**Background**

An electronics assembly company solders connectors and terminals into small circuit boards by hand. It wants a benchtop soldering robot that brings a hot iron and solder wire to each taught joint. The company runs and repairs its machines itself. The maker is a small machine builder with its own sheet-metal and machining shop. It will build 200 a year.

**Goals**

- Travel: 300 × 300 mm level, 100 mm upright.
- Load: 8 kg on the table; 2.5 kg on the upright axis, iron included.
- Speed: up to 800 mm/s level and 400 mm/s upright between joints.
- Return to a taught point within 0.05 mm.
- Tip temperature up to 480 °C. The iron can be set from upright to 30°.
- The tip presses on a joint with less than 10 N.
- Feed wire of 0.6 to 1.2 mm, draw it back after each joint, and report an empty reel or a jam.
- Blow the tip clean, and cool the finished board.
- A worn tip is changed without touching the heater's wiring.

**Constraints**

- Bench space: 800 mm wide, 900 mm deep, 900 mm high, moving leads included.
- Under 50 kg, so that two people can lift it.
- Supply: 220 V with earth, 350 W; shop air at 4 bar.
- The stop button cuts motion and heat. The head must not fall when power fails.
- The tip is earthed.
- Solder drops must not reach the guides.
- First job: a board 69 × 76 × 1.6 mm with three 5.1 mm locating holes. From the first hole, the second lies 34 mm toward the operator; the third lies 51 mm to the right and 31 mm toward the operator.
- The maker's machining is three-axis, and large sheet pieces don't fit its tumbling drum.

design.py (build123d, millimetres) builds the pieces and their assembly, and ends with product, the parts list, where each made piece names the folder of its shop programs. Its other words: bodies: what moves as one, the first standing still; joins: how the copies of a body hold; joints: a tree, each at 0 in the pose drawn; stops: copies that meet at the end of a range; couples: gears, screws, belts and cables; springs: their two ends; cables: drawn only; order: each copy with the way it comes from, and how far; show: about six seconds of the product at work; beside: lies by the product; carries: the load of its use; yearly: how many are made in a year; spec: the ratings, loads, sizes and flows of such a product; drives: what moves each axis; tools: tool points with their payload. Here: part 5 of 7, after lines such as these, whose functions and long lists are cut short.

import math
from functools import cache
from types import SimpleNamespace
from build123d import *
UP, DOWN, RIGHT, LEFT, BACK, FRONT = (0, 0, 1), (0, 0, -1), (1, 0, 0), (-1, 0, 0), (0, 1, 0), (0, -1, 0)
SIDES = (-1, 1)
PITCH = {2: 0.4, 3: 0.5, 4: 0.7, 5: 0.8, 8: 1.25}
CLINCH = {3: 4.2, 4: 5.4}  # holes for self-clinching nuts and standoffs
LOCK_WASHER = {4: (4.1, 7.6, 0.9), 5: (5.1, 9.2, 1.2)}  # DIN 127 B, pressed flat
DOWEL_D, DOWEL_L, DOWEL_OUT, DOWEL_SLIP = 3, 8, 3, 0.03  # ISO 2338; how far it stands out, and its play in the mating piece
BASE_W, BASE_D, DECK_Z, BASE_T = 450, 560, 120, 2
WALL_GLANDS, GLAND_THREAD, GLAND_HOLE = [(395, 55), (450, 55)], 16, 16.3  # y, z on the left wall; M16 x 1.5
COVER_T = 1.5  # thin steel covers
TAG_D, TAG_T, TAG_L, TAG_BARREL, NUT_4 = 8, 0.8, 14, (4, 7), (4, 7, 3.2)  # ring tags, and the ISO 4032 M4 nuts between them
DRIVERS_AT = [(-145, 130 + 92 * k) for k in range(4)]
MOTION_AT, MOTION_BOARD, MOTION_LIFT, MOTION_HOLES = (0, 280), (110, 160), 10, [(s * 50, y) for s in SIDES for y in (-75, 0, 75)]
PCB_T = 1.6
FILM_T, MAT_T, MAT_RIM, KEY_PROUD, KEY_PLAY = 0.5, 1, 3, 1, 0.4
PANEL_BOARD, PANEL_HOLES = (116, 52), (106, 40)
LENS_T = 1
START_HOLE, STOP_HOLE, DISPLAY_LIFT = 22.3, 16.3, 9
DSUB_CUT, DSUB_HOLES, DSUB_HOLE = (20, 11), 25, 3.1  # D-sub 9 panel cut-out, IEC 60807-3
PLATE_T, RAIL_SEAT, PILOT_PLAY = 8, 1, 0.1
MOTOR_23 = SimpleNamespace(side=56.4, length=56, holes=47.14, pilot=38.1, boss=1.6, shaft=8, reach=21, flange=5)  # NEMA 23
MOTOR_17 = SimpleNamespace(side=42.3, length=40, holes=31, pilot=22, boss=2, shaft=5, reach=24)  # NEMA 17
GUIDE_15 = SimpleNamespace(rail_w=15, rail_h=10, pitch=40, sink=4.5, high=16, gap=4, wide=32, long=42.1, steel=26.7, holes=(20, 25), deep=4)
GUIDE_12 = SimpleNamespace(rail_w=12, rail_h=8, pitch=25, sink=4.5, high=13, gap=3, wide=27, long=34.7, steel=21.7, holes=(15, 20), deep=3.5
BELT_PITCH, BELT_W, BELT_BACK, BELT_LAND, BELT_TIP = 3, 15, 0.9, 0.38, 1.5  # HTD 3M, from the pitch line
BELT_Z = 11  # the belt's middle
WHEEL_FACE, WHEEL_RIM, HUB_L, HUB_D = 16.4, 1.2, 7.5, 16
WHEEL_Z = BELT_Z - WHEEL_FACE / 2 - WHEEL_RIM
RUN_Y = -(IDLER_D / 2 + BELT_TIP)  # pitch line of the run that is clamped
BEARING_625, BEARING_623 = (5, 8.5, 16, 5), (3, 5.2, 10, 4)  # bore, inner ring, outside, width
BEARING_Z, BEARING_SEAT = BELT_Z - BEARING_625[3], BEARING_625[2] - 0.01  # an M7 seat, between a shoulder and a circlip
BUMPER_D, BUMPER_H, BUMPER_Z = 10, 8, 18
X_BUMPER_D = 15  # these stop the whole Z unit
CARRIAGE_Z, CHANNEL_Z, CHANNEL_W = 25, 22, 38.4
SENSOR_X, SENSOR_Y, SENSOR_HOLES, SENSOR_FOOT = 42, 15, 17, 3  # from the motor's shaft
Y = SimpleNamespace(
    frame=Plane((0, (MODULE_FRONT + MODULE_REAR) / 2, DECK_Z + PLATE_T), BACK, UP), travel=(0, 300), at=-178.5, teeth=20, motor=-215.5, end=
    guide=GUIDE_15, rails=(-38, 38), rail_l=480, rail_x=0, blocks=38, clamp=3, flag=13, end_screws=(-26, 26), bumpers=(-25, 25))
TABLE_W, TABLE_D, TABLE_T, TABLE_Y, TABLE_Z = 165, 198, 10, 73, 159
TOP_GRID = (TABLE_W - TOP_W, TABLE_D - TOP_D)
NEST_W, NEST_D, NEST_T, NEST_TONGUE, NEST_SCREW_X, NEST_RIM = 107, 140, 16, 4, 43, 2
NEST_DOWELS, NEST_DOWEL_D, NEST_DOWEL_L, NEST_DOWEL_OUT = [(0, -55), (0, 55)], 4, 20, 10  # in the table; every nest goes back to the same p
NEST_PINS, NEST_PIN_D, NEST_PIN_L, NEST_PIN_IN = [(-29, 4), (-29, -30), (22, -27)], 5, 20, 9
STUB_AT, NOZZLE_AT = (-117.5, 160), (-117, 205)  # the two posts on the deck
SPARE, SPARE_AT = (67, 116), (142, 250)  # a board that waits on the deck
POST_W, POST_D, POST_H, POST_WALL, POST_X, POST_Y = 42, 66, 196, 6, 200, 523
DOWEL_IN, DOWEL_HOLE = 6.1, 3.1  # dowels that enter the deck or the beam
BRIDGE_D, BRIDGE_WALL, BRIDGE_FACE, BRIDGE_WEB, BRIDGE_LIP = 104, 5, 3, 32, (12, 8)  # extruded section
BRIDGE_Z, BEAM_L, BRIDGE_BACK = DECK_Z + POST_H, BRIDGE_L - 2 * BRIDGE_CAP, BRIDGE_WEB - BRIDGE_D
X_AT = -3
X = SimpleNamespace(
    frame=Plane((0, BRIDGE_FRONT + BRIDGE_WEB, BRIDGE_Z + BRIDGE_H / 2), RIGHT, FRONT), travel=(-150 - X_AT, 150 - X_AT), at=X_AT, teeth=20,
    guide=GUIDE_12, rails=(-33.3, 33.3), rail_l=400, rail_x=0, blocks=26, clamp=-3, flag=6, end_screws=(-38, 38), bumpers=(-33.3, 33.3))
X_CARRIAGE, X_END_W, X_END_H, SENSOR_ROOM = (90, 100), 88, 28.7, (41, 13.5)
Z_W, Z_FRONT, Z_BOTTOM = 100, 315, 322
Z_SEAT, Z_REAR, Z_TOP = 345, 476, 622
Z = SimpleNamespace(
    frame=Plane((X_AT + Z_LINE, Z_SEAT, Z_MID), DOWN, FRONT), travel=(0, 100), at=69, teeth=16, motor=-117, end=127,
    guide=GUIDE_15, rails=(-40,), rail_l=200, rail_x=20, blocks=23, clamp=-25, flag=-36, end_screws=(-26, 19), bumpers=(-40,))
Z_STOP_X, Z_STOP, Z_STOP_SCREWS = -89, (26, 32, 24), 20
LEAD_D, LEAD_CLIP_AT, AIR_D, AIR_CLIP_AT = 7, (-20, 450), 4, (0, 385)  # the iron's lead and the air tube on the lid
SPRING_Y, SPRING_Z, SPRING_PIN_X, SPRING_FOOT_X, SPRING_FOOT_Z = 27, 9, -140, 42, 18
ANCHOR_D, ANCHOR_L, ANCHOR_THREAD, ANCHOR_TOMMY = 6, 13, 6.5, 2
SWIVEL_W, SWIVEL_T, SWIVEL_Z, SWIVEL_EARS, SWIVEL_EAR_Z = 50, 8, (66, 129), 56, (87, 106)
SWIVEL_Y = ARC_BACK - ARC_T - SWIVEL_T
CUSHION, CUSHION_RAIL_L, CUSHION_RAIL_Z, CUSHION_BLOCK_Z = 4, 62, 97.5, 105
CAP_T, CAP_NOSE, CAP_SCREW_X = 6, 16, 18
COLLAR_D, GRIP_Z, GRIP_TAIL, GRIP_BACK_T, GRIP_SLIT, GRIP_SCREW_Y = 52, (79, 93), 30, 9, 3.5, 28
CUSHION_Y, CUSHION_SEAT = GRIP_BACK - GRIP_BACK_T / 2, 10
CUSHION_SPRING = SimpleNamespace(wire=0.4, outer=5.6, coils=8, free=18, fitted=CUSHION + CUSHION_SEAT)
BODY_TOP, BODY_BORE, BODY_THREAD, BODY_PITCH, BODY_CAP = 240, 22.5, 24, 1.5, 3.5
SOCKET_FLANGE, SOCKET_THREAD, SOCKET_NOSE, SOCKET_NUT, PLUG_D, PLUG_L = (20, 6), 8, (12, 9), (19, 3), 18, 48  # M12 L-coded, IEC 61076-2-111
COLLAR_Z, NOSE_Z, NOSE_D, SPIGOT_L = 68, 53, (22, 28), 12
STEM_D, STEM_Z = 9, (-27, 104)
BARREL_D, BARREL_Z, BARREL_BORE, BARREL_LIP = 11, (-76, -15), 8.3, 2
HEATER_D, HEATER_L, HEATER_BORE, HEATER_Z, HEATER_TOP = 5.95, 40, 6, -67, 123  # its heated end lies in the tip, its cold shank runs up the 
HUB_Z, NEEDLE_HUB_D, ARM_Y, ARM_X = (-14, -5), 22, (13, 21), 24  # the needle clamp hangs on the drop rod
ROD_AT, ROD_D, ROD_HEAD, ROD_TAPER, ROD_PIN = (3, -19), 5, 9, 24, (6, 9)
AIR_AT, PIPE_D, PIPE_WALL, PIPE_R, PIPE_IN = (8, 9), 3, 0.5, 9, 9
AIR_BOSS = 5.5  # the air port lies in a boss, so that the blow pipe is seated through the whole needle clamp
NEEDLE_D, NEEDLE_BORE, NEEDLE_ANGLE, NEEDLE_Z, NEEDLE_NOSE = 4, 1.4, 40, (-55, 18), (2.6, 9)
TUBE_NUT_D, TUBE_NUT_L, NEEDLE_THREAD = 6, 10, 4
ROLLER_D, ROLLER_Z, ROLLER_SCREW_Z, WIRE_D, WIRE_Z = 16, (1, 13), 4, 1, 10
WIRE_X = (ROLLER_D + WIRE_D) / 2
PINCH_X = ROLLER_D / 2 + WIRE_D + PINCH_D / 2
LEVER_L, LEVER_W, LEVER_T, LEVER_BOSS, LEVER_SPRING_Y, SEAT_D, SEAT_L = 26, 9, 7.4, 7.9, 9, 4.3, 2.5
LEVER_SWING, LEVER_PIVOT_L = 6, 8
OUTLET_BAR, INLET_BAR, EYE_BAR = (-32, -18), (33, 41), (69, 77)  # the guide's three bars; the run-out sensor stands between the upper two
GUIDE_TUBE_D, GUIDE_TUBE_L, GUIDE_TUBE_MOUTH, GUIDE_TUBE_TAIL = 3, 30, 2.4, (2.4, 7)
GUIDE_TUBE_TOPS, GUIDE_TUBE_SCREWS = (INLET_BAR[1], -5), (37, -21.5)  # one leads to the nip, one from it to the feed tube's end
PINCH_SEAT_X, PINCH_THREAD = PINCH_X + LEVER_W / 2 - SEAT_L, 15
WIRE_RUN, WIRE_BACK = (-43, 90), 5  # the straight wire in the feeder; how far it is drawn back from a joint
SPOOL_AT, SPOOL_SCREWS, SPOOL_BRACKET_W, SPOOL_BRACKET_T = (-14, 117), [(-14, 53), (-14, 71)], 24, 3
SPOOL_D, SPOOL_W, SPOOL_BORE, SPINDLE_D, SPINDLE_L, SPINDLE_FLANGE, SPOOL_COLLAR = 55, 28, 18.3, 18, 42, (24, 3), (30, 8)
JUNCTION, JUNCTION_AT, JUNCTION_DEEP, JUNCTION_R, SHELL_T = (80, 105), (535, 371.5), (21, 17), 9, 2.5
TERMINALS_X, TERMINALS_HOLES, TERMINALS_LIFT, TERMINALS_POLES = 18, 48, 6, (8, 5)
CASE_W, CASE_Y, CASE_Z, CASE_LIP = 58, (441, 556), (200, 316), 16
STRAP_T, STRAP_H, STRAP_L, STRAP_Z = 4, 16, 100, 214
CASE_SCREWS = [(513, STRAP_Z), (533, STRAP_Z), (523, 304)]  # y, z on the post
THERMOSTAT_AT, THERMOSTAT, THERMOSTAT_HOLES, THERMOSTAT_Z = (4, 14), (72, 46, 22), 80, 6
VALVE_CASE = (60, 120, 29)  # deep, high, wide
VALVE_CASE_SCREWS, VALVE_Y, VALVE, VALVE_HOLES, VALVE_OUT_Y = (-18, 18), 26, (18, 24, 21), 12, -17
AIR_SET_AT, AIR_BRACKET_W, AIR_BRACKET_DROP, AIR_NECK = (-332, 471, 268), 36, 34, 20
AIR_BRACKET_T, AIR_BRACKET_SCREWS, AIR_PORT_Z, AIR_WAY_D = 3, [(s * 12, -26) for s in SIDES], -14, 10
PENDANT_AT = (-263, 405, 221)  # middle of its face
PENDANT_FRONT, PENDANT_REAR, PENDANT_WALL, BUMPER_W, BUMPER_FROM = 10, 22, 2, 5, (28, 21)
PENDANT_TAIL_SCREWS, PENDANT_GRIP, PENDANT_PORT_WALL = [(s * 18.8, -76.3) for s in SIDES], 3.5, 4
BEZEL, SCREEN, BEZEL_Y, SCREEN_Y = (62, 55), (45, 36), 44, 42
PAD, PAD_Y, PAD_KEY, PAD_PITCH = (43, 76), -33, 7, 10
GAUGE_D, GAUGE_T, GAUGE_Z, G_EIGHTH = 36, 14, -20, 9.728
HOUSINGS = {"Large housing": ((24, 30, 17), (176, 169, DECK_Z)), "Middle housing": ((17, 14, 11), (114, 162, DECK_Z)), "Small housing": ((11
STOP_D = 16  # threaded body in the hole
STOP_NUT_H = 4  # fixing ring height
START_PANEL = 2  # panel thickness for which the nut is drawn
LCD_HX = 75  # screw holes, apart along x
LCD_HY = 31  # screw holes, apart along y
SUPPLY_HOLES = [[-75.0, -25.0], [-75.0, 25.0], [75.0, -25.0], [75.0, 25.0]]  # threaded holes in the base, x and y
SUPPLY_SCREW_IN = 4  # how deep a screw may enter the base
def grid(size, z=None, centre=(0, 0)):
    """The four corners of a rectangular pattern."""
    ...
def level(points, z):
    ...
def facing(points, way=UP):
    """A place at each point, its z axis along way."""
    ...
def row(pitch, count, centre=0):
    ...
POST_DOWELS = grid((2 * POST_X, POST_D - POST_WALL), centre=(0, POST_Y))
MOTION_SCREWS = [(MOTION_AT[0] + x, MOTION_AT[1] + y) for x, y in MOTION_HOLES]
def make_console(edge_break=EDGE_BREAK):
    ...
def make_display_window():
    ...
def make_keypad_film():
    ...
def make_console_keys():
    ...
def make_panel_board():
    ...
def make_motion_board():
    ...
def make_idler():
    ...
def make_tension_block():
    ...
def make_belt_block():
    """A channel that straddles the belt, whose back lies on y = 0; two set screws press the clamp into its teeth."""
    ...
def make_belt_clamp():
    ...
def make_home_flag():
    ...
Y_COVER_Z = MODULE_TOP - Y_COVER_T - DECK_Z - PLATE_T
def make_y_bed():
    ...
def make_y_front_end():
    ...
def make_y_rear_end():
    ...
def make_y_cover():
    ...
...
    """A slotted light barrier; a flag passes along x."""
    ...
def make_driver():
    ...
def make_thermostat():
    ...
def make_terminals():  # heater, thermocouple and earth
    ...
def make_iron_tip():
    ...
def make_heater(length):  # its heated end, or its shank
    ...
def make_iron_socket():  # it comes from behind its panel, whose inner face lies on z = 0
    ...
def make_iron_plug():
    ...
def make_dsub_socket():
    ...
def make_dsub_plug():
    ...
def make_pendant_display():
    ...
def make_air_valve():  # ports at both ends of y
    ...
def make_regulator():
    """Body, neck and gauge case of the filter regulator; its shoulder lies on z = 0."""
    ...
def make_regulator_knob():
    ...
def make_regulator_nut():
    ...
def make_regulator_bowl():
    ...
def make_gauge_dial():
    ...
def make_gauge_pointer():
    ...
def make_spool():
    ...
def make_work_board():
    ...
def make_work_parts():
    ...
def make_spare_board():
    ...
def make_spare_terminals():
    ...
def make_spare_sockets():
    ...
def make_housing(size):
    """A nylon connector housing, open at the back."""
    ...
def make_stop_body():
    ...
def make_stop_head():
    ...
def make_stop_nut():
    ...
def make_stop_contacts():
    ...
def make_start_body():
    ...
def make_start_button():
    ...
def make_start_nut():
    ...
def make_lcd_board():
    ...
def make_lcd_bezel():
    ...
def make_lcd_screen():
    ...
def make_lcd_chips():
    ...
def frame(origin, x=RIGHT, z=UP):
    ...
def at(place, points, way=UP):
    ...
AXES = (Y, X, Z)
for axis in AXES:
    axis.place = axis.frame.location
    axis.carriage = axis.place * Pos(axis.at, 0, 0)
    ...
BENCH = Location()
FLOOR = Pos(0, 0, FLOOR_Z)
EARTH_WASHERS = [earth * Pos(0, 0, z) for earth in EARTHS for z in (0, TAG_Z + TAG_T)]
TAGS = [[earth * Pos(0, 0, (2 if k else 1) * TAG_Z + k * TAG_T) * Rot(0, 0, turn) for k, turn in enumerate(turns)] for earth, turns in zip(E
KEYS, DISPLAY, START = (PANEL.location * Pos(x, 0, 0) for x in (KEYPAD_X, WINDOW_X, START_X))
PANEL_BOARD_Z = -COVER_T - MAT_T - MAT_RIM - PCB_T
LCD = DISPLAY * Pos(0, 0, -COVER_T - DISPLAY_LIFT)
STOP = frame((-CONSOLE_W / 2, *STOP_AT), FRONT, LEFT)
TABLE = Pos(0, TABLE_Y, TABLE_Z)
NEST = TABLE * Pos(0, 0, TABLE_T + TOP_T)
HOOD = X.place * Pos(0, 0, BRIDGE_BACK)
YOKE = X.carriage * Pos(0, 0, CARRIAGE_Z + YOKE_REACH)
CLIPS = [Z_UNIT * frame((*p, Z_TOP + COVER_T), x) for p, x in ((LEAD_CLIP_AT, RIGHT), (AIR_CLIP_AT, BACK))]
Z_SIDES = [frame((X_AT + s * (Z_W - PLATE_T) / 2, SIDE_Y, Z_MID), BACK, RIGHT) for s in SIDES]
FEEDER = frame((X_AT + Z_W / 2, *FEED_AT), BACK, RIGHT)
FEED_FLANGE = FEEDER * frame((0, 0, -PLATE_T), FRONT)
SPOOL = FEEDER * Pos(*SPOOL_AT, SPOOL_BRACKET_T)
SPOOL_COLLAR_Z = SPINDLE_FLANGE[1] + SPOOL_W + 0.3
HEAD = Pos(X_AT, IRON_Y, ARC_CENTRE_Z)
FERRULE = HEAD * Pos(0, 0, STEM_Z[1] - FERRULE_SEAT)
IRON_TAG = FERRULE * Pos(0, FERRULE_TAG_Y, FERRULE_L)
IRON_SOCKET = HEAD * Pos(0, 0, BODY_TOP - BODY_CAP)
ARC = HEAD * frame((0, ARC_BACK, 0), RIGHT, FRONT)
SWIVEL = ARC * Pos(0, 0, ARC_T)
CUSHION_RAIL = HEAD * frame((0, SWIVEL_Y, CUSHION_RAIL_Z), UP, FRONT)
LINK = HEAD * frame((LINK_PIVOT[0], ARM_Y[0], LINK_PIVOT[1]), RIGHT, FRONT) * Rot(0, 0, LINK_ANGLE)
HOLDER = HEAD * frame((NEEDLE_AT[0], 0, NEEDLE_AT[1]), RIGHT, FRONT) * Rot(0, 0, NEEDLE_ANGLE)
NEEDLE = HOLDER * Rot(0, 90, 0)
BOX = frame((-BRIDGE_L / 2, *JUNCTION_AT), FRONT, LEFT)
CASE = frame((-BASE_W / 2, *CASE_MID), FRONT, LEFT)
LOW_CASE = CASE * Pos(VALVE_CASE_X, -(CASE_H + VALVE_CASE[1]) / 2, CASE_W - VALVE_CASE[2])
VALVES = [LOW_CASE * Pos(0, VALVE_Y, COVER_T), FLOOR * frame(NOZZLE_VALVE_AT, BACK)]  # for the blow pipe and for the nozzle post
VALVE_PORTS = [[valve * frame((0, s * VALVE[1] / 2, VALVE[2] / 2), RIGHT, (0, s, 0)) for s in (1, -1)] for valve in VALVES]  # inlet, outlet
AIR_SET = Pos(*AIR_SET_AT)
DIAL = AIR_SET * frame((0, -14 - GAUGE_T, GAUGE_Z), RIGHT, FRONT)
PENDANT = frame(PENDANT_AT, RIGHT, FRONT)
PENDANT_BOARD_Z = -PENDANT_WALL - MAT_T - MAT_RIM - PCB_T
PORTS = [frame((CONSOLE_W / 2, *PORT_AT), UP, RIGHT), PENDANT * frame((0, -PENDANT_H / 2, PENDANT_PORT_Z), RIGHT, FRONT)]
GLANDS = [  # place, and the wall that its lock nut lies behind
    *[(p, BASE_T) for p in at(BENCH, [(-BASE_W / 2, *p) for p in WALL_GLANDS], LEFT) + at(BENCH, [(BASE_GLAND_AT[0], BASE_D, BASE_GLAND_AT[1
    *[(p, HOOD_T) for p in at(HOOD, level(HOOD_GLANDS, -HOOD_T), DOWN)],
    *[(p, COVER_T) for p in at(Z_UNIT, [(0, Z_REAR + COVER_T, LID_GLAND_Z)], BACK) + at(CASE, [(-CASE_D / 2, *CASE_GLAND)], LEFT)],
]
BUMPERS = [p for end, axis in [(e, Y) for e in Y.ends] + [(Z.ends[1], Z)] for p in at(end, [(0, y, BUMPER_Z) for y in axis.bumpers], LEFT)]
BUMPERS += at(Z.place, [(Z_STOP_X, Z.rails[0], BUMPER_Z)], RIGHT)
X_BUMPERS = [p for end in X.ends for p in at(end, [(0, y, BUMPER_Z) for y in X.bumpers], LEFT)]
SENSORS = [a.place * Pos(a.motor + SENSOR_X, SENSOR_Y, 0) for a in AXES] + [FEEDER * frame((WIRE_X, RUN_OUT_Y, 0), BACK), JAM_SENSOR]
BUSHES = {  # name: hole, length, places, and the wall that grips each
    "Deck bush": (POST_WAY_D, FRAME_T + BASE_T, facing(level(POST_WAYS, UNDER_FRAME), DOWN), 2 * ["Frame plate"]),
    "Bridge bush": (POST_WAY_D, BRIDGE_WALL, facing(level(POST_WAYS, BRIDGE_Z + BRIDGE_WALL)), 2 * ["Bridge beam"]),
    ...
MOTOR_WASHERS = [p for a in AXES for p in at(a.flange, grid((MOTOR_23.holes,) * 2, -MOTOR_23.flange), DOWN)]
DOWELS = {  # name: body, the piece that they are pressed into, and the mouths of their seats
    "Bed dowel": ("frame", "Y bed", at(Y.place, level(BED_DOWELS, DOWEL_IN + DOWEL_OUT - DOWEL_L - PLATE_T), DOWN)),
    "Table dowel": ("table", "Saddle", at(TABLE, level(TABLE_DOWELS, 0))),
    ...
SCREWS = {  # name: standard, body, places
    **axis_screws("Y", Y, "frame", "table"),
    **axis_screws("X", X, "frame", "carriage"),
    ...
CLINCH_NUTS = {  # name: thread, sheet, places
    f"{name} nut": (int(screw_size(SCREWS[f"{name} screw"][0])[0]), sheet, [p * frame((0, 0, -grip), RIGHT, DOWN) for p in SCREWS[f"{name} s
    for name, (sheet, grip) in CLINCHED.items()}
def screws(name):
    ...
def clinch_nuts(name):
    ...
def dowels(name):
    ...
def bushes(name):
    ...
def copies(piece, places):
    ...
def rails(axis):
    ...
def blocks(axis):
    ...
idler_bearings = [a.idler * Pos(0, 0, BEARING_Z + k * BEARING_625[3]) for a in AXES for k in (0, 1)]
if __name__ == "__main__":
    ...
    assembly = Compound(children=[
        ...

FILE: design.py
        *copies(make_ring(*LOCK_WASHER[4]), EARTH_WASHERS),  # Earth washer
        *copies(make_nut(*NUT_4), [washer * Pos(0, 0, LOCK_WASHER[4][2]) for washer in EARTH_WASHERS]),  # Earth nut
        *copies(make_ring_tag(), sum(TAGS, [])),  # Earth tag
        *copies(make_lock_nut(), [tags[-1] * Pos(0, 0, TAG_T) for tags in TAGS]),  # Earth lock nut
        *copies(make_driver(), [FLOOR * Pos(*p) for p in DRIVERS_AT]),  # Stepper driver
        *copies(make_ring(3, CLINCH[3], BASE_T + MOTION_LIFT), at(FLOOR, level(MOTION_SCREWS, -BASE_T))),  # Board standoff
        FLOOR * Pos(*MOTION_AT, MOTION_LIFT) * make_motion_board(),  # Motion board-1
        *copies(make_gland(), [p for p, _ in GLANDS]),  # Gland
        *copies(make_nut(GLAND_THREAD, 22, 5), [p * Pos(0, 0, -wall - 5) for p, wall in GLANDS]),  # Gland nut
        *bushes("Deck bush"),  # Deck bush
        *bushes("Bridge bush"),  # Bridge bush
        *bushes("Case bush"),  # Case bush
        *bushes("Junction bush"),  # Junction bush
        *bushes("Lead bush"),  # Lead bush
        *bushes("Air inlet bush"),  # Air inlet bush
        *bushes("Air outlet bush"),  # Air outlet bush
        *bushes("Valve case bush"),  # Valve case bush
        BENCH * make_console(),  # Console-1
        *copies(make_ring(3, 6, MAT_T + MAT_RIM), at(KEYS, grid(PANEL_HOLES, -COVER_T), DOWN)),  # Panel weld bush
        *copies(make_ring(2, 4, DISPLAY_LIFT), at(DISPLAY, grid((LCD_HX, LCD_HY), -COVER_T), DOWN)),  # Display weld bush
        DISPLAY * Pos(0, 0, -COVER_T - LENS_T) * make_display_window(),  # Display window-1
        LCD * make_lcd_board(),  # Display board-1
        LCD * make_lcd_bezel(),  # Display bezel-1
        LCD * make_lcd_screen(),  # Display screen-1
        LCD * make_lcd_chips(),  # Display chips-1
        KEYS * make_keypad_film(),  # Keypad film-1
        KEYS * Pos(0, 0, -COVER_T) * make_console_keys(),  # Console key mat-1
        KEYS * Pos(0, 0, PANEL_BOARD_Z) * make_panel_board(),  # Panel board-1
        START * make_start_body(),  # Start switch-1
        START * make_start_button(),  # Start button-1
        START * Pos(0, 0, START_PANEL - COVER_T) * make_start_nut(),  # Start nut-1
        STOP * make_stop_body(),  # Stop switch-1
        STOP * make_stop_head(),  # Stop button-1
        STOP * make_stop_nut(),  # Stop nut-1
        STOP * make_stop_contacts(),  # Stop contacts-1
        *copies(make_dsub_socket(), PORTS),  # D-sub socket
        *copies(make_jack_post(), [p for port in PORTS for p in at(port, [(x, 0, 1) for x in row(DSUB_HOLES, 2)])]),  # Jack post
        *copies(make_nut(3, 5.5, 2.4), [port * frame((x, 0, -wall), BACK, DOWN) for port, wall in zip(PORTS, (COVER_T, PENDANT_PORT_WALL)) for x in row(DSUB_HOLES, 2)]),  # Jack nut
        *copies(make_dsub_plug(), PORTS),  # D-sub plug
        Y.place * make_y_bed(),  # Y bed-1
        *dowels("Bed dowel"),  # Bed dowel
        Y.ends[0] * make_y_front_end(),  # Y front end-1
        Y.ends[1] * make_y_rear_end(),  # Y rear end-1
        Y.place * Pos(0, 0, Y_COVER_Z) * make_y_cover(),  # Y cover-1
        *rails(Y),  # Y rail
        *blocks(Y),  # Y block
        *rails(X),  # X rail
        *blocks(X),  # X block
        *rails(Z),  # Z rail
        *blocks(Z),  # Z block
        *copies(make_motor(MOTOR_23), [Y.flange, X.flange]),  # Motor
        *copies(make_rotor(MOTOR_23), [Y.shaft, X.shaft]),  # Motor rotor
        Z.flange * make_motor(MOTOR_23),  # Z motor-1
        Z.shaft * make_rotor(MOTOR_23),  # Z motor rotor-1
        Z.flange * make_brake(),  # Z brake-1
        *copies(make_ring(*LOCK_WASHER[5]), MOTOR_WASHERS),  # Motor washer
        *copies(make_pulley(Y.teeth), [Y.pulley, X.pulley]),  # Pulley
        Z.pulley * make_pulley(Z.teeth),  # Z pulley-1
        Y.place * Pos(0, 0, BELT_Z - BELT_W / 2) * make_belt(Y),  # Y belt-1
        X.place * Pos(0, 0, BELT_Z - BELT_W / 2) * make_belt(X),  # X belt-1
        Z.place * Pos(0, 0, BELT_Z - BELT_W / 2) * make_belt(Z),  # Z belt-1
        *copies(make_tension_block(), [a.idler for a in AXES]),  # Tension block
        *copies(make_idler(), [a.idler * Pos(0, 0, WHEEL_Z) for a in AXES]),  # Idler
        *copies(make_ring(*BEARING_625[:2], BEARING_625[3]), idler_bearings),  # Idler inner ring
        *copies(make_ring(BEARING_625[1] + 0.2, *BEARING_625[2:]), idler_bearings),  # Idler outer ring
        *copies(make_circlip(), [a.idler * Pos(0, 0, BEARING_Z + 2 * BEARING_625[3]) for a in AXES]),  # Circlip
        *copies(make_belt_block(), [a.carriage * Pos(a.clamp, RUN_Y - BELT_BACK, BELT_Z) for a in AXES]),  # Belt block
        *copies(make_belt_clamp(), [a.jaw for a in AXES]),  # Belt clamp
        *copies(make_home_flag(), [a.carriage * Pos(a.flag, SENSOR_Y, CHANNEL_Z) for a in AXES]),  # Home flag
        *copies(make_sensor(), SENSORS),  # Sensor
        *copies(make_buffer(BUMPER_D, BUMPER_H, 4, 10), BUMPERS),  # Bumper
        *copies(make_buffer(X_BUMPER_D, BUMPER_H, 4, 10), X_BUMPERS),  # X bumper
        Y.carriage * make_saddle(),  # Saddle-1
        *dowels("Table dowel"),  # Table dowel
        TABLE * make_table(),  # Table-1
        *copies(make_dowel(NEST_DOWEL_D, NEST_DOWEL_L), at(TABLE, level(NEST_DOWELS, TABLE_T + NEST_DOWEL_OUT - NEST_DOWEL_L))),  # Nest dowel
        *copies(make_table_plate(), [TABLE * frame(p, (p[0], 0, 0)) for p in grid(TOP_GRID, TABLE_T)]),  # Table plate
        NEST * make_nest(),  # Nest-1
        *copies(make_nest_pin(), at(NEST, level(NEST_PINS, NEST_T + NEST_RIM - NEST_PIN_IN))),  # Nest pin
        NEST * Pos(0, 0, NEST_T + NEST_RIM) * make_work_board(),  # Work board-1
        NEST * Pos(0, 0, NEST_T + NEST_RIM) * make_work_parts(),  # Work board parts-1
        Pos(*SPARE_AT, DECK_Z) * make_spare_board(),  # Spare board-1
        Pos(*SPARE_AT, DECK_Z) * make_spare_terminals(),  # Spare board pins-1
        Pos(*SPARE_AT, DECK_Z) * make_spare_sockets(),  # Spare board parts-1
        Pos(*HOUSINGS["Large housing"][1]) * make_housing(HOUSINGS["Large housing"][0]),  # Large housing-1
        Pos(*HOUSINGS["Middle housing"][1]) * make_housing(HOUSINGS["Middle housing"][0]),  # Middle housing-1
        Pos(*HOUSINGS["Small housing"][1]) * make_housing(HOUSINGS["Small housing"][0]),  # Small housing-1
        Pos(*STUB_AT, DECK_Z) * make_gauge_post(),  # Gauge post-1
        Pos(*NOZZLE_AT, DECK_Z) * make_nozzle_post(),  # Nozzle post-1
        frame((*NOZZLE_AT, DECK_Z - BASE_T), RIGHT, DOWN) * make_fitting(6, 10, 10),  # Nozzle fitting-1
        Pos(-POST_X, POST_Y, DECK_Z) * make_left_post(),  # Left post-1
        Pos(POST_X, POST_Y, DECK_Z) * make_right_post(),  # Right post-1
        *copies(make_dowel(DOWEL_D, DOWEL_L), facing(level(POST_DOWELS, DECK_Z + DOWEL_IN), DOWN) + facing(level(POST_DOWELS, BRIDGE_Z - DOWEL_IN))),  # Post dowel
        X.place * make_bridge_beam(),  # Bridge beam-1
        X.place * frame((-BEAM_L / 2, 0, BRIDGE_WEB - BRIDGE_D / 2), UP, LEFT) * make_bridge_left_cap(),  # Bridge left cap-1
        X.place * frame((BEAM_L / 2, 0, BRIDGE_WEB - BRIDGE_D / 2), UP, RIGHT) * make_bridge_right_cap(),  # Bridge right cap-1
        HOOD * make_bridge_hood(),  # Bridge hood-1
        *copies(make_x_end_block(), X.ends),  # X end block
        X.place * Pos(0, 0, X_END_H) * make_x_strip(),  # X strip-1
        X.carriage * make_x_carriage(),  # X carriage-1
        YOKE * make_yoke(),  # Yoke-1
        *dowels("Yoke dowel"),  # Yoke dowel
        Z_SIDES[0] * make_z_left_side(),  # Z left side-1
        Z_SIDES[1] * make_z_right_side(),  # Z right side-1
        Z.place * make_z_plate(),  # Z plate-1
        *dowels("Z plate dowel"),  # Z plate dowel
        Z.ends[1] * make_z_end_block(),  # Z end block-1
        Z.place * Pos(Z_STOP_X - Z_STOP[0] / 2, Z.rails[0], 0) * make_z_stop(),  # Z stop-1
        Z.carriage * make_z_carriage(),  # Z carriage-1
        *copies(make_spring_anchor(), at(Z.place, [(SPRING_PIN_X, SPRING_Y, 0)]) + at(Z.carriage, [(SPRING_FOOT_X, SPRING_Y, SPRING_FOOT_Z)], DOWN)),  # Spring anchor
        Z.place * frame((SPRING_PIN_X + ANCHOR_D / 2, SPRING_Y, SPRING_Z), BACK, RIGHT) * make_balance_spring(),  # Balance spring-1
        Pos(X_AT, Z_FRONT, Z_BOTTOM) * make_z_housing(),  # Z housing-1
        Pos(X_AT, Z_REAR, Z_TOP) * make_z_lid(),  # Z lid-1
        CLIPS[0] * make_p_clip(LEAD_D),  # Lead clip-1
        CLIPS[1] * make_p_clip(AIR_D),  # Tube clip-1
        ARC * make_arc_bracket(),  # Arc bracket-1
        ARC * make_arc_nut(),  # Arc nut-1
        SWIVEL * make_swivel_plate(),  # Swivel plate-1
        CUSHION_RAIL * make_rail(GUIDE_12, CUSHION_RAIL_L),  # Cushion rail-1
        CUSHION_RAIL * Pos(CUSHION_BLOCK_Z - CUSHION_RAIL_Z, 0, 0) * make_block(GUIDE_12),  # Cushion block-1
        HEAD * Pos(0, SWIVEL_Y + SWIVEL_T / 2, SWIVEL_Z[1]) * make_spring_cap(),  # Spring cap-1
        HEAD * Pos(0, CUSHION_Y, SWIVEL_Z[1] - CUSHION_SPRING.fitted) * make_cushion_spring(),  # Cushion spring-1
        HEAD * Pos(0, CUSHION_Y, SWIVEL_Z[1] - CUSHION_SPRING.fitted) * make_shoulder_screw(CUSHION_SPRING.fitted + CAP_T),  # Cushion stop screw-1
        HEAD * Pos(0, 0, GRIP_Z[0]) * make_iron_clamp(),  # Iron clamp-1
        HEAD * Pos(0, 0, GRIP_Z[0]) * make_iron_body(),  # Iron body-1
        HEAD * Pos(0, 0, COLLAR_Z) * make_iron_collar(),  # Iron collar-1
        HEAD * Pos(0, 0, STEM_Z[0]) * make_iron_stem(),  # Iron stem-1
        HEAD * Pos(0, 0, HEATER_Z) * make_heater(HEATER_L),  # Heater-1
        HEAD * Pos(0, 0, HEATER_Z + HEATER_L) * make_heater(HEATER_TOP - HEATER_Z - HEATER_L),  # Heater shank-1
        FERRULE * make_heater_clamp(),  # Heater clamp-1
        IRON_TAG * make_solder_tag(),  # Iron earth tag-1
        IRON_SOCKET * make_iron_socket(),  # Iron socket-1
        IRON_SOCKET * Pos(0, 0, BODY_CAP) * make_nut(GLAND_THREAD, *SOCKET_NUT),  # Iron socket nut-1
        IRON_SOCKET * Pos(0, 0, SOCKET_THREAD) * make_iron_plug(),  # Iron plug-1
        HEAD * Pos(0, 0, BARREL_Z[0] + BARREL_LIP) * make_iron_tip(),  # Iron tip-1
        HEAD * Pos(0, 0, BARREL_Z[0]) * make_iron_barrel(),  # Iron barrel-1
        HEAD * Pos(*ROD_AT, COLLAR_Z) * make_drop_rod(),  # Drop rod-1
        HEAD * Pos(0, 0, HUB_Z[0]) * make_needle_clamp(),  # Needle clamp-1
        HEAD * Pos(*AIR_AT, HUB_Z[0] + PIPE_IN) * make_blow_pipe(),  # Blow pipe-1
        LINK * make_needle_link(),  # Needle link-1
        HOLDER * make_needle_holder(),  # Needle holder-1
        NEEDLE * make_needle(),  # Needle-1
        NEEDLE * Pos(0, 0, NEEDLE_Z[1] - NEEDLE_THREAD) * make_tube_nut(),  # Tube nut-1
        HEAD * Pos(*AIR_AT, HUB_Z[1] + AIR_BOSS) * make_blow_fitting(),  # Blow fitting-1
        FEEDER * frame((WIRE_X, OUTLET_BAR[0], WIRE_Z), RIGHT, FRONT) * make_fitting(4, 5, 3.5),  # Tube fitting-1
        VALVE_PORTS[0][0] * make_fitting(4, 5, 3.5),  # Tube fitting-2
        VALVE_PORTS[0][1] * make_fitting(4, 5, 3.5),  # Tube fitting-3
        *copies(make_fitting(6, 5, 3.5), VALVE_PORTS[1]),  # Valve fitting
        FEED_FLANGE * make_motor(MOTOR_17),  # Feed motor-1
        FEEDER * Pos(0, 0, -PLATE_T) * make_rotor(MOTOR_17),  # Feed motor rotor-1
        FEEDER * Pos(0, 0, ROLLER_Z[0]) * make_feed_roller(),  # Feed roller-1
        FEEDER * Pos(PINCH_X, 0, 0) * make_pinch_lever(),  # Pinch lever-1
        FEEDER * Pos(PINCH_X, LEVER_L, 0) * make_shoulder_screw(LEVER_PIVOT_L),  # Lever pivot-1
        FEEDER * Pos(PINCH_X, 0, LEVER_BOSS) * make_ring(*BEARING_623[:2], BEARING_623[3]),  # Pinch inner ring-1
        FEEDER * Pos(PINCH_X, 0, LEVER_BOSS) * make_ring(BEARING_623[1] + 0.7, *BEARING_623[2:]),  # Pinch outer ring-1
        FEEDER * Pos(PINCH_X, 0, LEVER_BOSS) * make_pinch_wheel(),  # Pinch wheel-1
        FEEDER * frame((PINCH_SEAT_X, LEVER_SPRING_Y, LEVER_T / 2), BACK, RIGHT) * make_pinch_spring(),  # Pinch spring-1
        FEEDER * make_wire_guide(),  # Wire guide-1
        *copies(make_guide_tube(), at(FEEDER, [(WIRE_X, top - GUIDE_TUBE_L, WIRE_Z) for top in GUIDE_TUBE_TOPS], BACK)),  # Guide tube
        FEEDER * frame((WIRE_X, WIRE_RUN[0], WIRE_Z), RIGHT, BACK) * make_dowel(WIRE_D, WIRE_RUN[1] - WIRE_RUN[0]),  # Solder wire-1
        FEEDER * Pos(*SPOOL_AT) * make_spool_bracket(),  # Spool bracket-1
        SPOOL * make_spool_spindle(),  # Spool spindle-1
        SPOOL * Pos(0, 0, SPINDLE_FLANGE[1]) * make_spool(),  # Spool-1
        SPOOL * Pos(0, 0, SPINDLE_FLANGE[1] + 2) * make_ring(SPOOL_BORE + 5, SPOOL_D - 11, SPOOL_W - 4),  # Spool winding-1
        SPOOL * Pos(0, 0, SPOOL_COLLAR_Z) * make_spool_collar(),  # Spool collar-1
        BOX * make_junction_box(),  # Junction box-1

        BOX * Pos(TERMINALS_X, 0, SHELL_T + TERMINALS_LIFT) * make_terminals(),  # Terminal strip-1
        BOX * frame((0, 0, sum(JUNCTION_DEEP)), RIGHT, DOWN) * make_junction_lid(),  # Junction lid-1
        frame((STRAP_T - BASE_W / 2, CASE_Y[0] + STRAP_L / 2, STRAP_Z), FRONT, LEFT) * make_case_strap(),  # Case strap-1
        frame((STRAP_T - BASE_W / 2, *CASE_SCREWS[2]), FRONT, LEFT) * make_ring(4.3, 10, STRAP_T),  # Case spacer-1
        CASE * make_side_case(),  # Side case-1
        *copies(make_ring(3, CLINCH[3], THERMOSTAT_Z), at(CASE, level(THERMOSTAT_SCREWS, 0))),  # Case standoff
        CASE * Pos(*THERMOSTAT_AT, THERMOSTAT_Z) * make_thermostat(),  # Temperature controller-1
        CASE * Pos(0, 0, CASE_W) * make_side_lid(),  # Side lid-1
        LOW_CASE * make_valve_case(),  # Valve case-1
        *copies(make_air_valve(), VALVES),  # Air valve
        LOW_CASE * Pos(0, 0, VALVE_CASE[2]) * make_valve_lid(),  # Valve lid-1
        AIR_SET * make_air_bracket(),  # Air bracket-1
        AIR_SET * make_regulator(),  # Regulator-1
        AIR_SET * make_regulator_knob(),  # Regulator knob-1
        AIR_SET * Pos(0, 0, AIR_BRACKET_T) * make_regulator_nut(),  # Regulator nut-1
        AIR_SET * make_regulator_bowl(),  # Regulator bowl-1
        DIAL * make_gauge_dial(),  # Gauge dial-1
        DIAL * make_gauge_pointer(),  # Gauge pointer-1
        AIR_SET * frame((19, 0, AIR_PORT_Z), UP, RIGHT) * make_fitting(4, G_EIGHTH, 6),  # Outlet fitting-1
        AIR_SET * frame((-19, 0, AIR_PORT_Z), UP, LEFT) * make_fitting(6, G_EIGHTH, 6),  # Hose fitting-1
        AIR_SET * frame((0, 17, AIR_PORT_Z), UP, BACK) * make_fitting(6, G_EIGHTH, 6),  # Hose fitting-2
        Pos(PENDANT_AT[0], CASE_Y[0], STRAP_Z) * make_cradle(),  # Cradle-1
        PENDANT * make_pendant_front(),  # Pendant front-1
        *copies(make_pendant_bumper(), [PENDANT * Pos(0, 0, -PENDANT_FRONT / 2) * Rot(0, turn, 0) for turn in (0, 180)]),  # Pendant bumper
        PENDANT * Pos(0, BEZEL_Y, -FILM_T) * make_pendant_bezel(),  # Pendant bezel-1
        PENDANT * Pos(0, PAD_Y, -FILM_T) * make_pendant_film(),  # Pendant film-1
        PENDANT * Pos(0, PAD_Y, -PENDANT_WALL) * make_pendant_keys(),  # Pendant key mat-1
        PENDANT * Pos(0, 0, PENDANT_BOARD_Z) * make_pendant_board(),  # Pendant board-1
        PENDANT * Pos(0, SCREEN_Y, PENDANT_BOARD_Z + PCB_T) * make_pendant_display(),  # Pendant display-1
        PENDANT * Pos(0, 0, -PENDANT_FRONT) * make_pendant_rear(),  # Pendant rear-1
        *screws("Y rail screw"),  # Y rail screw
        *screws("Y motor screw"),  # Y motor screw
        *screws("Y pulley screw"),  # Y pulley screw
        *screws("Y idler screw"),  # Y idler screw
        *screws("Y jack screw"),  # Y jack screw
        *screws("Y lock screw"),  # Y lock screw
        *screws("Y sensor screw"),  # Y sensor screw
        *screws("Y block screw"),  # Y block screw
        *screws("Y belt block screw"),  # Y belt block screw
        *screws("Y belt clamp screw"),  # Y belt clamp screw
        *screws("Y flag screw"),  # Y flag screw
        *screws("X rail screw"),  # X rail screw
        *screws("X motor screw"),  # X motor screw
        *screws("X pulley screw"),  # X pulley screw
        *screws("X idler screw"),  # X idler screw
        *screws("X jack screw"),  # X jack screw
        *screws("X lock screw"),  # X lock screw
        *screws("X sensor screw"),  # X sensor screw
        *screws("X block screw"),  # X block screw
        *screws("X belt block screw"),  # X belt block screw
        *screws("X belt clamp screw"),  # X belt clamp screw
        *screws("X flag screw"),  # X flag screw
        *screws("Z rail screw"),  # Z rail screw
        *screws("Z motor screw"),  # Z motor screw
        *screws("Z pulley screw"),  # Z pulley screw
        *screws("Z idler screw"),  # Z idler screw
        *screws("Z jack screw"),  # Z jack screw
        *screws("Z lock screw"),  # Z lock screw
        *screws("Z sensor screw"),  # Z sensor screw
        *screws("Z block screw"),  # Z block screw
        *screws("Z belt block screw"),  # Z belt block screw
        *screws("Z belt clamp screw"),  # Z belt clamp screw
        *screws("Z flag screw"),  # Z flag screw
        *screws("Bed screw"),  # Bed screw
        *screws("Y end screw"),  # Y end screw
        *screws("Y cover screw"),  # Y cover screw
        *screws("Table screw"),  # Table screw
        *screws("Table plate screw"),  # Table plate screw
        *screws("Nest screw"),  # Nest screw
        *screws("Gauge post screw"),  # Gauge post screw
        *screws("Post foot screw"),  # Post foot screw
        *screws("Post head screw"),  # Post head screw
        *screws("X end screw"),  # X end screw
        *screws("Strip screw"),  # Strip screw
        *screws("Bridge cap screw"),  # Bridge cap screw
        *screws("Hood screw"),  # Hood screw
        *screws("Yoke screw"),  # Yoke screw
        *screws("Z side screw"),  # Z side screw
        *screws("Z plate screw"),  # Z plate screw
        *screws("Z end screw"),  # Z end screw
        *screws("Z stop screw"),  # Z stop screw
        *screws("Housing screw"),  # Housing screw
        *screws("Z lid screw"),  # Z lid screw
        *screws("Clip screw"),  # Clip screw
        *screws("Arc screw"),  # Arc screw
        *screws("Arc end screw"),  # Arc end screw
        *screws("Tilt screw"),  # Tilt screw
        *screws("Cushion rail screw"),  # Cushion rail screw
        *screws("Spring cap screw"),  # Spring cap screw
        *screws("Cushion block screw"),  # Cushion block screw
        *screws("Iron clamp screw"),  # Iron clamp screw
        *screws("Stem screw"),  # Stem screw
        *screws("Heater clamp screw"),  # Heater clamp screw
        *screws("Iron earth screw"),  # Iron earth screw
        *screws("Drop rod screw"),  # Drop rod screw
        *screws("Needle clamp screw"),  # Needle clamp screw
        *screws("Link screw"),  # Link screw
        *screws("Link spare screw"),  # Link spare screw
        *screws("Holder screw"),  # Holder screw
        *screws("Needle screw"),  # Needle screw
        *screws("Feed motor screw"),  # Feed motor screw
        *screws("Roller screw"),  # Roller screw
        *screws("Pinch screw"),  # Pinch screw
        *screws("Pinch setting screw"),  # Pinch setting screw
        *screws("Wire guide screw"),  # Wire guide screw
        *screws("Wire sensor screw"),  # Wire sensor screw
        *screws("Jam sensor screw"),  # Jam sensor screw
        *screws("Inlet tube screw"),  # Inlet tube screw
        *screws("Outlet tube screw"),  # Outlet tube screw
        *screws("Spool bracket screw"),  # Spool bracket screw
        *screws("Spindle screw"),  # Spindle screw
        *screws("Spool collar screw"),  # Spool collar screw
        *screws("Junction box screw"),  # Junction box screw
        *screws("Terminal strip screw"),  # Terminal strip screw
        *screws("Junction lid screw"),  # Junction lid screw
        *screws("Side case screw"),  # Side case screw
        *screws("Thermostat screw"),  # Thermostat screw
        *screws("Valve case screw"),  # Valve case screw
        *screws("Valve screw"),  # Valve screw
        *screws("Nozzle valve screw"),  # Nozzle valve screw
        *screws("Side lid screw"),  # Side lid screw
        *screws("Valve lid screw"),  # Valve lid screw
        *screws("Air bracket screw"),  # Air bracket screw
        *screws("Cradle screw"),  # Cradle screw
        *screws("Pendant screw"),  # Pendant screw
        *screws("Display screw"),  # Display screw
        *screws("Panel board screw"),  # Panel board screw
        *screws("Console screw"),  # Console screw
        *screws("Supply screw"),  # Supply screw
        *screws("Driver screw"),  # Driver screw
        *screws("Filter screw"),  # Filter screw
        *screws("Relay screw"),  # Relay screw
        *screws("Motion board screw"),  # Motion board screw
        *screws("Earth stud"),  # Earth stud
        *screws("Floor pan screw"),  # Floor pan screw
        *screws("Fan screw"),  # Fan screw
        *screws("Access cover screw"),  # Access cover screw
        *screws("Inlet screw"),  # Inlet screw
        *clinch_nuts("Access cover nut"),  # Access cover nut
        *clinch_nuts("Inlet nut"),  # Inlet nut
        *clinch_nuts("Console nut"),  # Console nut
        *clinch_nuts("Floor pan nut"),  # Floor pan nut
        *clinch_nuts("Driver nut"),  # Driver nut
        *clinch_nuts("Filter nut"),  # Filter nut
        *clinch_nuts("Relay nut"),  # Relay nut
        *clinch_nuts("Nozzle valve nut"),  # Nozzle valve nut
        *clinch_nuts("Clip nut"),  # Clip nut
        *clinch_nuts("Cradle nut"),  # Cradle nut
        *clinch_nuts("Valve case nut"),  # Valve case nut
        *clinch_nuts("Side lid nut"),  # Side lid nut
        *clinch_nuts("Air bracket nut"),  # Air bracket nut
        *clinch_nuts("Valve nut"),  # Valve nut
        *clinch_nuts("Valve lid nut"),  # Valve lid nut
    ])


# ================================================================ Product
def made(material, finish, *names):
    return {name: {"folder": name.lower().replace(" ", "_"), "material": material, "finish": finish} for name in names}


def bought(name, material, finish, grams, *threads, **words):
    return {"bought": name, "material": material, "finish": finish, "grams": grams, **({"threads": list(threads)} if threads else {}), **words}


def thread(male, d, start, end, pitch=None):
    """start and end are points, or heights on the z axis."""
    start, end = ((0, 0, p) if isinstance(p, (int, float)) else p for p in (start, end))
    return {"male": male, "d": d, "pitch": pitch or PITCH[d], "from": start, "to": end}


def guide_pieces(name, guide, length, grams_a_mm, block_grams):
    sold = f"profile rail and carriage miniature {guide.rail_w}, standard, {length} long"
    holes = [thread(False, 3, (x, y, guide.high), (x, y, guide.high - guide.deep)) for x, y in grid(guide.holes)]
    return {f"{name} rail": bought(sold, "bearing steel", "blackened steel", round(grams_a_mm * length)), f"{name} block": bought(sold, "bearing steel", "ground steel", block_grams, *holes)}


ALUMINIUM, EXTRUSION, SHEET, STAINLESS = "aluminium 6061-T6", "aluminium 6063-T6", "steel DC01", "stainless steel 303"
BASE_GREY, BRIDGE_GREY, CASE_GREY, DARK_BLUE, ORANGE = "#9db0c6 paint", "#64849f paint", "#9097a3 paint", "#0a2c4c paint", "#cf7440"
AXIS_MOTOR, FEED_MOTOR = "NEMA stepper motor 23, 56 x 56, D shaft 8, 1.2 N m, 2.8 A", "NEMA stepper motor 17, 42 x 40, D shaft 5, 0.42 N m, 1.5 A"
BRAKE_MOTOR = f"{AXIS_MOTOR}, with power-off spring brake 1 N m, 24 V 5 W"
HEATER_UNIT = "soldering heater cartridge 6 x 190, heated length 40, 24 V 130 W, with type K thermocouple"
SOCKET_UNIT = "panel socket M12 L-coded, 4 poles and earth, 16 A, rear-mounted M16 x 1.5"
STOP_UNIT, START_UNIT = "low emergency stop button 16 mm, 30 mm head, twist release, 2 NC", "panel push button 22 mm, momentary, raised, 5 A"
LCD_UNIT, FAN_UNIT = "character or graphic LCD module 1602, 16 x 2, 80 x 36, 5 V", "axial fan 60 x 60 x 25, 24 V, 38 m3/h"
INLET_UNIT, SUPPLY_UNIT = "IEC appliance inlet with switch and fuse, C14, 10 A, screwed", "enclosed power supply 24 V 350 W, 14.6 A, 215 x 115 x 30"
AIR_UNIT, SPOOL_UNIT = "miniature filter regulator G1/8 with gauge, 0.05 to 0.85 MPa", "reel of solder wire 1.0, 200 g"

PIECES = {
    **made(SHEET, BASE_GREY, "Base shell", "Access cover"),
    **made(SHEET, "#999fab paint", "Console"),
    **made(SHEET, BRIDGE_GREY, "Bridge hood"),
    **made(SHEET, DARK_BLUE, "Z housing", "Z lid", "Spool bracket"),
    **made(SHEET, CASE_GREY, "Side case", "Side lid", "Valve case", "Valve lid"),
    **made("mild steel S235", "#141c28 paint", "Cradle", "Case strap", "Air bracket"),
    **made(SHEET, "zinc steel", "Floor pan", "Home flag"),
    **made("mild steel S235", "zinc steel", "Frame plate"),
    **made("aluminium 5052-H32", BRIDGE_GREY, "Bridge left cap", "Bridge right cap"),
    **made(EXTRUSION, BRIDGE_GREY, "Left post", "Right post", "Bridge beam"),
    **made(EXTRUSION, "aluminium", "Y bed", "Y cover"),
    **made(ALUMINIUM, "aluminium", "Y front end", "Y rear end", "Tension block", "Idler", "Belt block", "Belt clamp", "Saddle", "Table plate", "Nest", "Gauge post",
           "Nozzle post", "X carriage", "Yoke", "Z plate", "Z end block", "Z stop", "Z carriage", "Arc bracket", "Arc nut", "Swivel plate", "Spring cap", "Iron clamp",
           "Iron collar", "Drop rod", "Needle clamp", "Needle link", "Pinch lever", "Pinch wheel", "Wire guide", "Spool spindle", "Spool collar"),
    **made(ALUMINIUM, "#0a1226 anodised aluminium", "Table", "X end block"),
    **made(ALUMINIUM, "#0a2c4c anodised aluminium", "Z left side", "Z right side"),
    **made("stainless steel 304", "stainless steel", "X strip", "Iron stem", "Blow pipe", "Needle", "Guide tube", "Cushion spring", "Pinch spring"),
    **made("spring steel", "black steel", "Balance spring"),
    **made(STAINLESS, "stainless steel", "Spring anchor", "Iron barrel", "Needle holder", "Feed roller", "Heater clamp", "Tube nut", "Nest pin"),
    **made("acetal (POM)", "#080a1c plastic", "Iron body"),
    **made("acrylic", "clear", "Display window"),
    **made("PET", "#16294a plastic", "Keypad film", "Pendant film", "Pendant bezel"),
    **made("silicone", "#a9c6e2 rubber", "Console key mat", "Pendant key mat"),
    **made("rubber NBR", f"{ORANGE} rubber", "Pendant bumper"),
    **made("PA12", f"{ORANGE} plastic", "Junction box", "Junction lid", "Pendant rear"),
    **made("PA12", "#dcdcd2 plastic", "Pendant front"),
    **made("FR4", "green", "Motion board", "Panel board", "Pendant board"),
    **{name: {"bought": standard, "finish": "stainless steel"} for name, (standard, _, _) in SCREWS.items()},
    **{name: {"bought": f"CLINCH M{m}"} for name, (m, _, _) in CLINCH_NUTS.items()},
    **guide_pieces("Y", GUIDE_15, Y.rail_l, 1.06, 59),
    **guide_pieces("X", GUIDE_12, X.rail_l, 0.65, 34),
    **guide_pieces("Z", GUIDE_15, Z.rail_l, 1.06, 59),
    **guide_pieces("Cushion", GUIDE_12, CUSHION_RAIL_L, 0.65, 34),
    **{f"{name} belt": bought(f"timing belt round-tooth 3 mm, 15 wide, endless, {belt_teeth(axis) * BELT_PITCH} long", "rubber", "black rubber",
                              round(0.037 * belt_stations(axis)[-1]), flexible=True) for name, axis in zip("YXZ", AXES)},
    **{name: bought(f"timing pulley HTD 3M, {axis.teeth} teeth, 15 mm belt, bore 8", "aluminium 6061", "aluminium", grams, thread(False, 4, (0, HUB_D / 2, -HUB_L / 2), (0, 4, -HUB_L / 2)))
       for name, axis, grams in (("Pulley", Y, 13), ("Z pulley", Z, 8))},
    "Motor": bought(AXIS_MOTOR, "laminated steel", "black paint", 480),
    "Motor rotor": bought(AXIS_MOTOR, "steel", "ground steel", 220),
    "Z motor": bought(BRAKE_MOTOR, "laminated steel", "black paint", 480),
    "Z motor rotor": bought(BRAKE_MOTOR, "steel", "ground steel", 220),
    "Z brake": bought(BRAKE_MOTOR, "steel", "black paint", 350),
    "Feed motor": bought(FEED_MOTOR, "laminated steel", "black paint", 200, *[thread(False, 3, (x, y, 0), (x, y, -4.5)) for x, y in grid((MOTOR_17.holes,) * 2)]),
    "Feed motor rotor": bought(FEED_MOTOR, "steel", "ground steel", 80),
    "Idler inner ring": {"bought": "BEARING 625"},
    "Idler outer ring": {"bought": "BEARING 625"},
    "Pinch inner ring": {"bought": "BEARING 623"},
    "Pinch outer ring": {"bought": "BEARING 623"},
    "Circlip": bought("internal circlip DIN 472, 16 x 1", "spring steel", "black steel", 0.6, flexible=True),
    "Sensor": bought("slotted photoelectric sensor 4 mm, NPN, 5 to 24 V 15 mA", "pbt", "black plastic", 3),
    "Bumper": bought("rubber buffer with stud 10 x 8, M4 x 10", "rubber", "black rubber", 2, thread(True, 4, 0, -10)),
    "X bumper": bought("rubber buffer with stud 15 x 8, M4 x 10", "rubber", "black rubber", 4, thread(True, 4, 0, -10)),
    "Foot": bought("rubber foot with stud 30 x 15, M8 x 20", "rubber", "black rubber", 30, thread(True, 8, 0, -20)),
    "Foot nut": {"bought": "ISO4032 M8"},
    "Earth nut": {"bought": "ISO4032 M4"},
    "Earth lock nut": {"bought": "ISO10511 M4"},
    "Fan nut": {"bought": "ISO10511 M4"},
    "Jack nut": {"bought": "ISO4032 M3"},
    "Earth washer": bought("spring lock washer M4, DIN 127 B, 4.1 x 7.6 x 0.9", "zinc steel", "zinc steel", 0.18),
    "Motor washer": bought("spring lock washer M5, DIN 127 B, 5.1 x 9.2 x 1.2", "zinc steel", "zinc steel", 0.36),
    "Earth tag": bought("crimp ring terminal M4, 1.5 mm2", "copper", "tin", 0.8),
    "Iron earth tag": bought("solder tag M3, bent", "brass", "tin", 0.3),
    "Nest dowel": {"bought": f"ISO2338 {NEST_DOWEL_D}x{NEST_DOWEL_L}"},
    **{name: {"bought": f"ISO2338 {DOWEL_D}x{DOWEL_L}"} for name in ("Post dowel", *DOWELS)},
    "Gland": {"bought": "GLAND M16", "finish": "black plastic"},
    "Gland nut": bought("gland lock nut M16 x 1.5", "pa6", "black plastic", 1.5, thread(False, GLAND_THREAD, 0, 5, 1.5)),
    "Lever pivot": bought("shoulder screw 4 x 8, M3", "stainless steel 303", "stainless steel", 2, thread(True, 3, 0, -7)),
    "Cushion stop screw": bought("shoulder screw 4 x 20, M3", "stainless steel 303", "stainless steel", 3.2, thread(True, 3, 0, -7)),
    **{name: bought(f"nylon cable bush for a hole of {hole}, {length:g} long", "pa6", "black plastic", 0.5) for name, (hole, length, _, _) in BUSHES.items()},
    **{name: bought(f"nylon P-clip {d} mm, 10 wide, M4, black", "pa6", "black plastic", 0.7) for name, d in (("Lead clip", LEAD_D), ("Tube clip", AIR_D))},
    "Case spacer": bought("spacer sleeve 10 x 4.3 x 4", "aluminium", "black paint", 0.7),
    "Board standoff": {"bought": f"STANDOFF M3x{BASE_T + MOTION_LIFT}"},
    "Case standoff": {"bought": f"STANDOFF M3x{THERMOSTAT_Z}"},
    "Jack post": bought("D-sub jack screw M3", "brass", "nickel", 0.9, thread(True, 3, 0, -8)),
    "Panel weld bush": bought("tapped weld stud 6 x 4, M3", "mild steel", "steel", 0.7, thread(False, 3, MAT_T + MAT_RIM, 0)),
    "Display weld bush": bought("tapped weld stud 4 x 9, M2", "mild steel", "steel", 0.7, thread(False, 2, DISPLAY_LIFT, 0)),
    "Fan frame": bought(FAN_UNIT, "pbt, glass-filled", "black plastic", 37.7),
    "Fan rotor": bought(FAN_UNIT, "pbt, glass-filled", "dark grey plastic", 26),
    "Fan leads": bought(FAN_UNIT, "copper wire in pvc", "red plastic", 0.2),
    "Mains inlet": bought(INLET_UNIT, "pa6", "black plastic", 28),
    "Mains rocker": bought(INLET_UNIT, "pc", "red plastic", 1.5),
    "Cord connector": bought("cord connector IEC C13, 10 A 250 V", "pvc", "black plastic", 25),
    "Mains plug": bought("earthed mains plug CEE 7/7, 16 A 250 V", "pvc", "black plastic", 45),
    "Power supply": bought(SUPPLY_UNIT, "aluminium", "aluminium", 760, *[thread(False, 4, (x, y, 0), (x, y, SUPPLY_SCREW_IN)) for x, y in SUPPLY_HOLES]),
    "Terminal cover": bought(SUPPLY_UNIT, "pc", "clear", 2.6),
    "Mains filter": bought("mains filter 250 V 6 A", "steel", "nickel", 110),
    "Stop relay": bought("power relay, 24 V coil, 2 NO 25 A, AgSnO2 contacts for 120 A inrush, flange mount", "pbt", "black plastic", 90),
    "Stepper driver": bought("stepper driver 20 to 50 V, 4.2 A peak, 6400 steps a turn", "aluminium", "black paint", 250),
    "Temperature controller": bought("soldering temperature controller 24 V 8 A, type K, 200 to 480 C, set and read by RS-485, with over-temperature cut-out", "aluminium", "black paint", 110),
    "Terminal strip": bought("screw terminal block 2.5 mm2, 5 poles, 24 A, with mounting ears", "pa6", "white plastic", 14),
    "Heater": bought(HEATER_UNIT, "stainless steel 304", "stainless steel", 6),
    "Heater shank": bought(HEATER_UNIT, "stainless steel 304", "stainless steel", 18),
    "Iron tip": bought("slip-on soldering tip for a 6 cartridge, cone 1.2, copper under 250 um of iron, chromed shank, tinned face", "copper", "chrome", 12),
    "Iron socket": bought(SOCKET_UNIT, "nickel brass", "nickel", 20, thread(True, GLAND_THREAD, 0, SOCKET_THREAD, 1.5),
                          thread(True, SOCKET_NOSE[0], SOCKET_THREAD, SOCKET_THREAD + SOCKET_NOSE[1], 1)),
    "Iron socket nut": bought(SOCKET_UNIT, "nickel brass", "nickel", 3, thread(False, GLAND_THREAD, 0, SOCKET_NUT[1], 1.5)),
    "Iron plug": bought("moulded cable plug M12 L-coded, 4 poles and earth, 16 A", "pvc", "black plastic", 22, thread(False, SOCKET_NOSE[0], 0, SOCKET_NOSE[1], 1)),
    "Display board": bought(LCD_UNIT, "glass-filled epoxy board", "green", 8.8),
    "Display bezel": bought(LCD_UNIT, "mild steel", "black", 8),
    "Display screen": bought(LCD_UNIT, "glass", "#10283c plastic", 15.2),
    "Display chips": bought(LCD_UNIT, "epoxy", "black", 0.9),
    "Pendant display": bought("TFT display 2.2 inch, SPI, 5 V 60 mA", "glass", "#1238a0 plastic", 12),
    "Start switch": bought(START_UNIT, "stainless steel 304", "stainless steel", 28.8, thread(True, 22, 0, -16, 1)),
    "Start button": bought(START_UNIT, "stainless steel 304", "stainless steel", 4.8),
    "Start nut": bought(START_UNIT, "nickel brass", "nickel", 5, thread(False, 22, -START_PANEL, -START_PANEL - 3, 1)),
    "Stop switch": bought(STOP_UNIT, "pa6", "black plastic", 5, thread(True, STOP_D, -9.5, -0.5, 1)),
    "Stop button": bought(STOP_UNIT, "pa6", "#9c1824 plastic", 6),
    "Stop nut": bought(STOP_UNIT, "pa6", "grey plastic", 1.5, thread(False, STOP_D, -COVER_T - STOP_NUT_H, -COVER_T, 1)),
    "Stop contacts": bought(STOP_UNIT, "pa6", "grey plastic", 5),
    "D-sub socket": bought("D-sub 9 panel socket, 5 A", "steel", "nickel", 7),
    "D-sub plug": bought("D-sub 9 moulded cable plug with thumb screws", "pvc", "#3c4248 plastic", 22),
    "Air valve": bought("miniature solenoid valve 2/2, M5, 24 V 2.5 W, closed at rest", "aluminium", "black paint", 45,
                        *[thread(False, 5, (0, s * VALVE[1] / 2, VALVE[2] / 2), (0, s * (VALVE[1] / 2 - 5), VALVE[2] / 2)) for s in SIDES]),
    "Tube fitting": bought("push-in fitting M5, tube 4", "nickel brass", "nickel", 4, thread(True, 5, 0, -3.5)),
    "Blow fitting": bought("tube fitting with cap nut M5, tube 4", "nickel brass", "nickel", 9, thread(True, 5, 0, -3.5)),
    "Valve fitting": bought("push-in fitting M5, tube 6", "nickel brass", "nickel", 6, thread(True, 5, 0, -3.5)),
    "Nozzle fitting": bought("push-in fitting M10, tube 6", "nickel brass", "nickel", 12, thread(True, 10, 0, -10, 1.5)),
    "Outlet fitting": bought("push-in fitting G1/8, tube 4", "nickel brass", "nickel", 9, thread(True, G_EIGHTH, 0, -6, 0.907)),
    "Hose fitting": bought("push-in fitting G1/8, tube 6", "nickel brass", "nickel", 10, thread(True, G_EIGHTH, 0, -6, 0.907)),
    "Regulator": bought(AIR_UNIT, "aluminium", "black paint", 150, thread(True, AIR_NECK, 0, 11, 1),
                        *[thread(False, G_EIGHTH, (19 * x, 17 * y, AIR_PORT_Z), (12 * x, 10 * y, AIR_PORT_Z), 0.907) for x, y in ((1, 0), (-1, 0), (0, 1))]),
    "Regulator knob": bought(AIR_UNIT, "acetal", "black plastic", 8),
    "Regulator nut": bought(AIR_UNIT, "acetal", "#d0405c plastic", 2, thread(False, AIR_NECK, 0, 7, 1)),
    "Regulator bowl": bought(AIR_UNIT, "pc", "nickel", 20),
    "Gauge dial": bought(AIR_UNIT, "aluminium", "#d4dcf4 paint", 2),
    "Gauge pointer": bought(AIR_UNIT, "aluminium", "black paint", 0.1),
    "Spool": bought(SPOOL_UNIT, "ps", "#1c7a48 plastic", 12, prop=True),
    "Spool winding": bought(SPOOL_UNIT, "tin", "tin", 200, prop=True),
    "Solder wire": bought("solder wire 1.0", "tin", "tin", 0.8),
    "Work board": bought("customer's board 69 x 76", "glass-filled epoxy board", "#12a89c plastic", 15, prop=True),
    "Work board parts": bought("customer's board 69 x 76", "pa6", "white plastic", 4, prop=True),
    "Spare board": bought("customer's board 67 x 116", "glass-filled epoxy board", "#0a6470 plastic", 23, prop=True),
    "Spare board pins": bought("customer's board 67 x 116", "brass", "nickel", 18, prop=True),
    "Spare board parts": bought("customer's board 67 x 116", "pa6", "white plastic", 3, prop=True),
    **{name: bought(f"customer's nylon housing {size[0]} x {size[1]}", "pa6", "white plastic", size[0] / 5, prop=True) for name, (size, _) in HOUSINGS.items()},
}
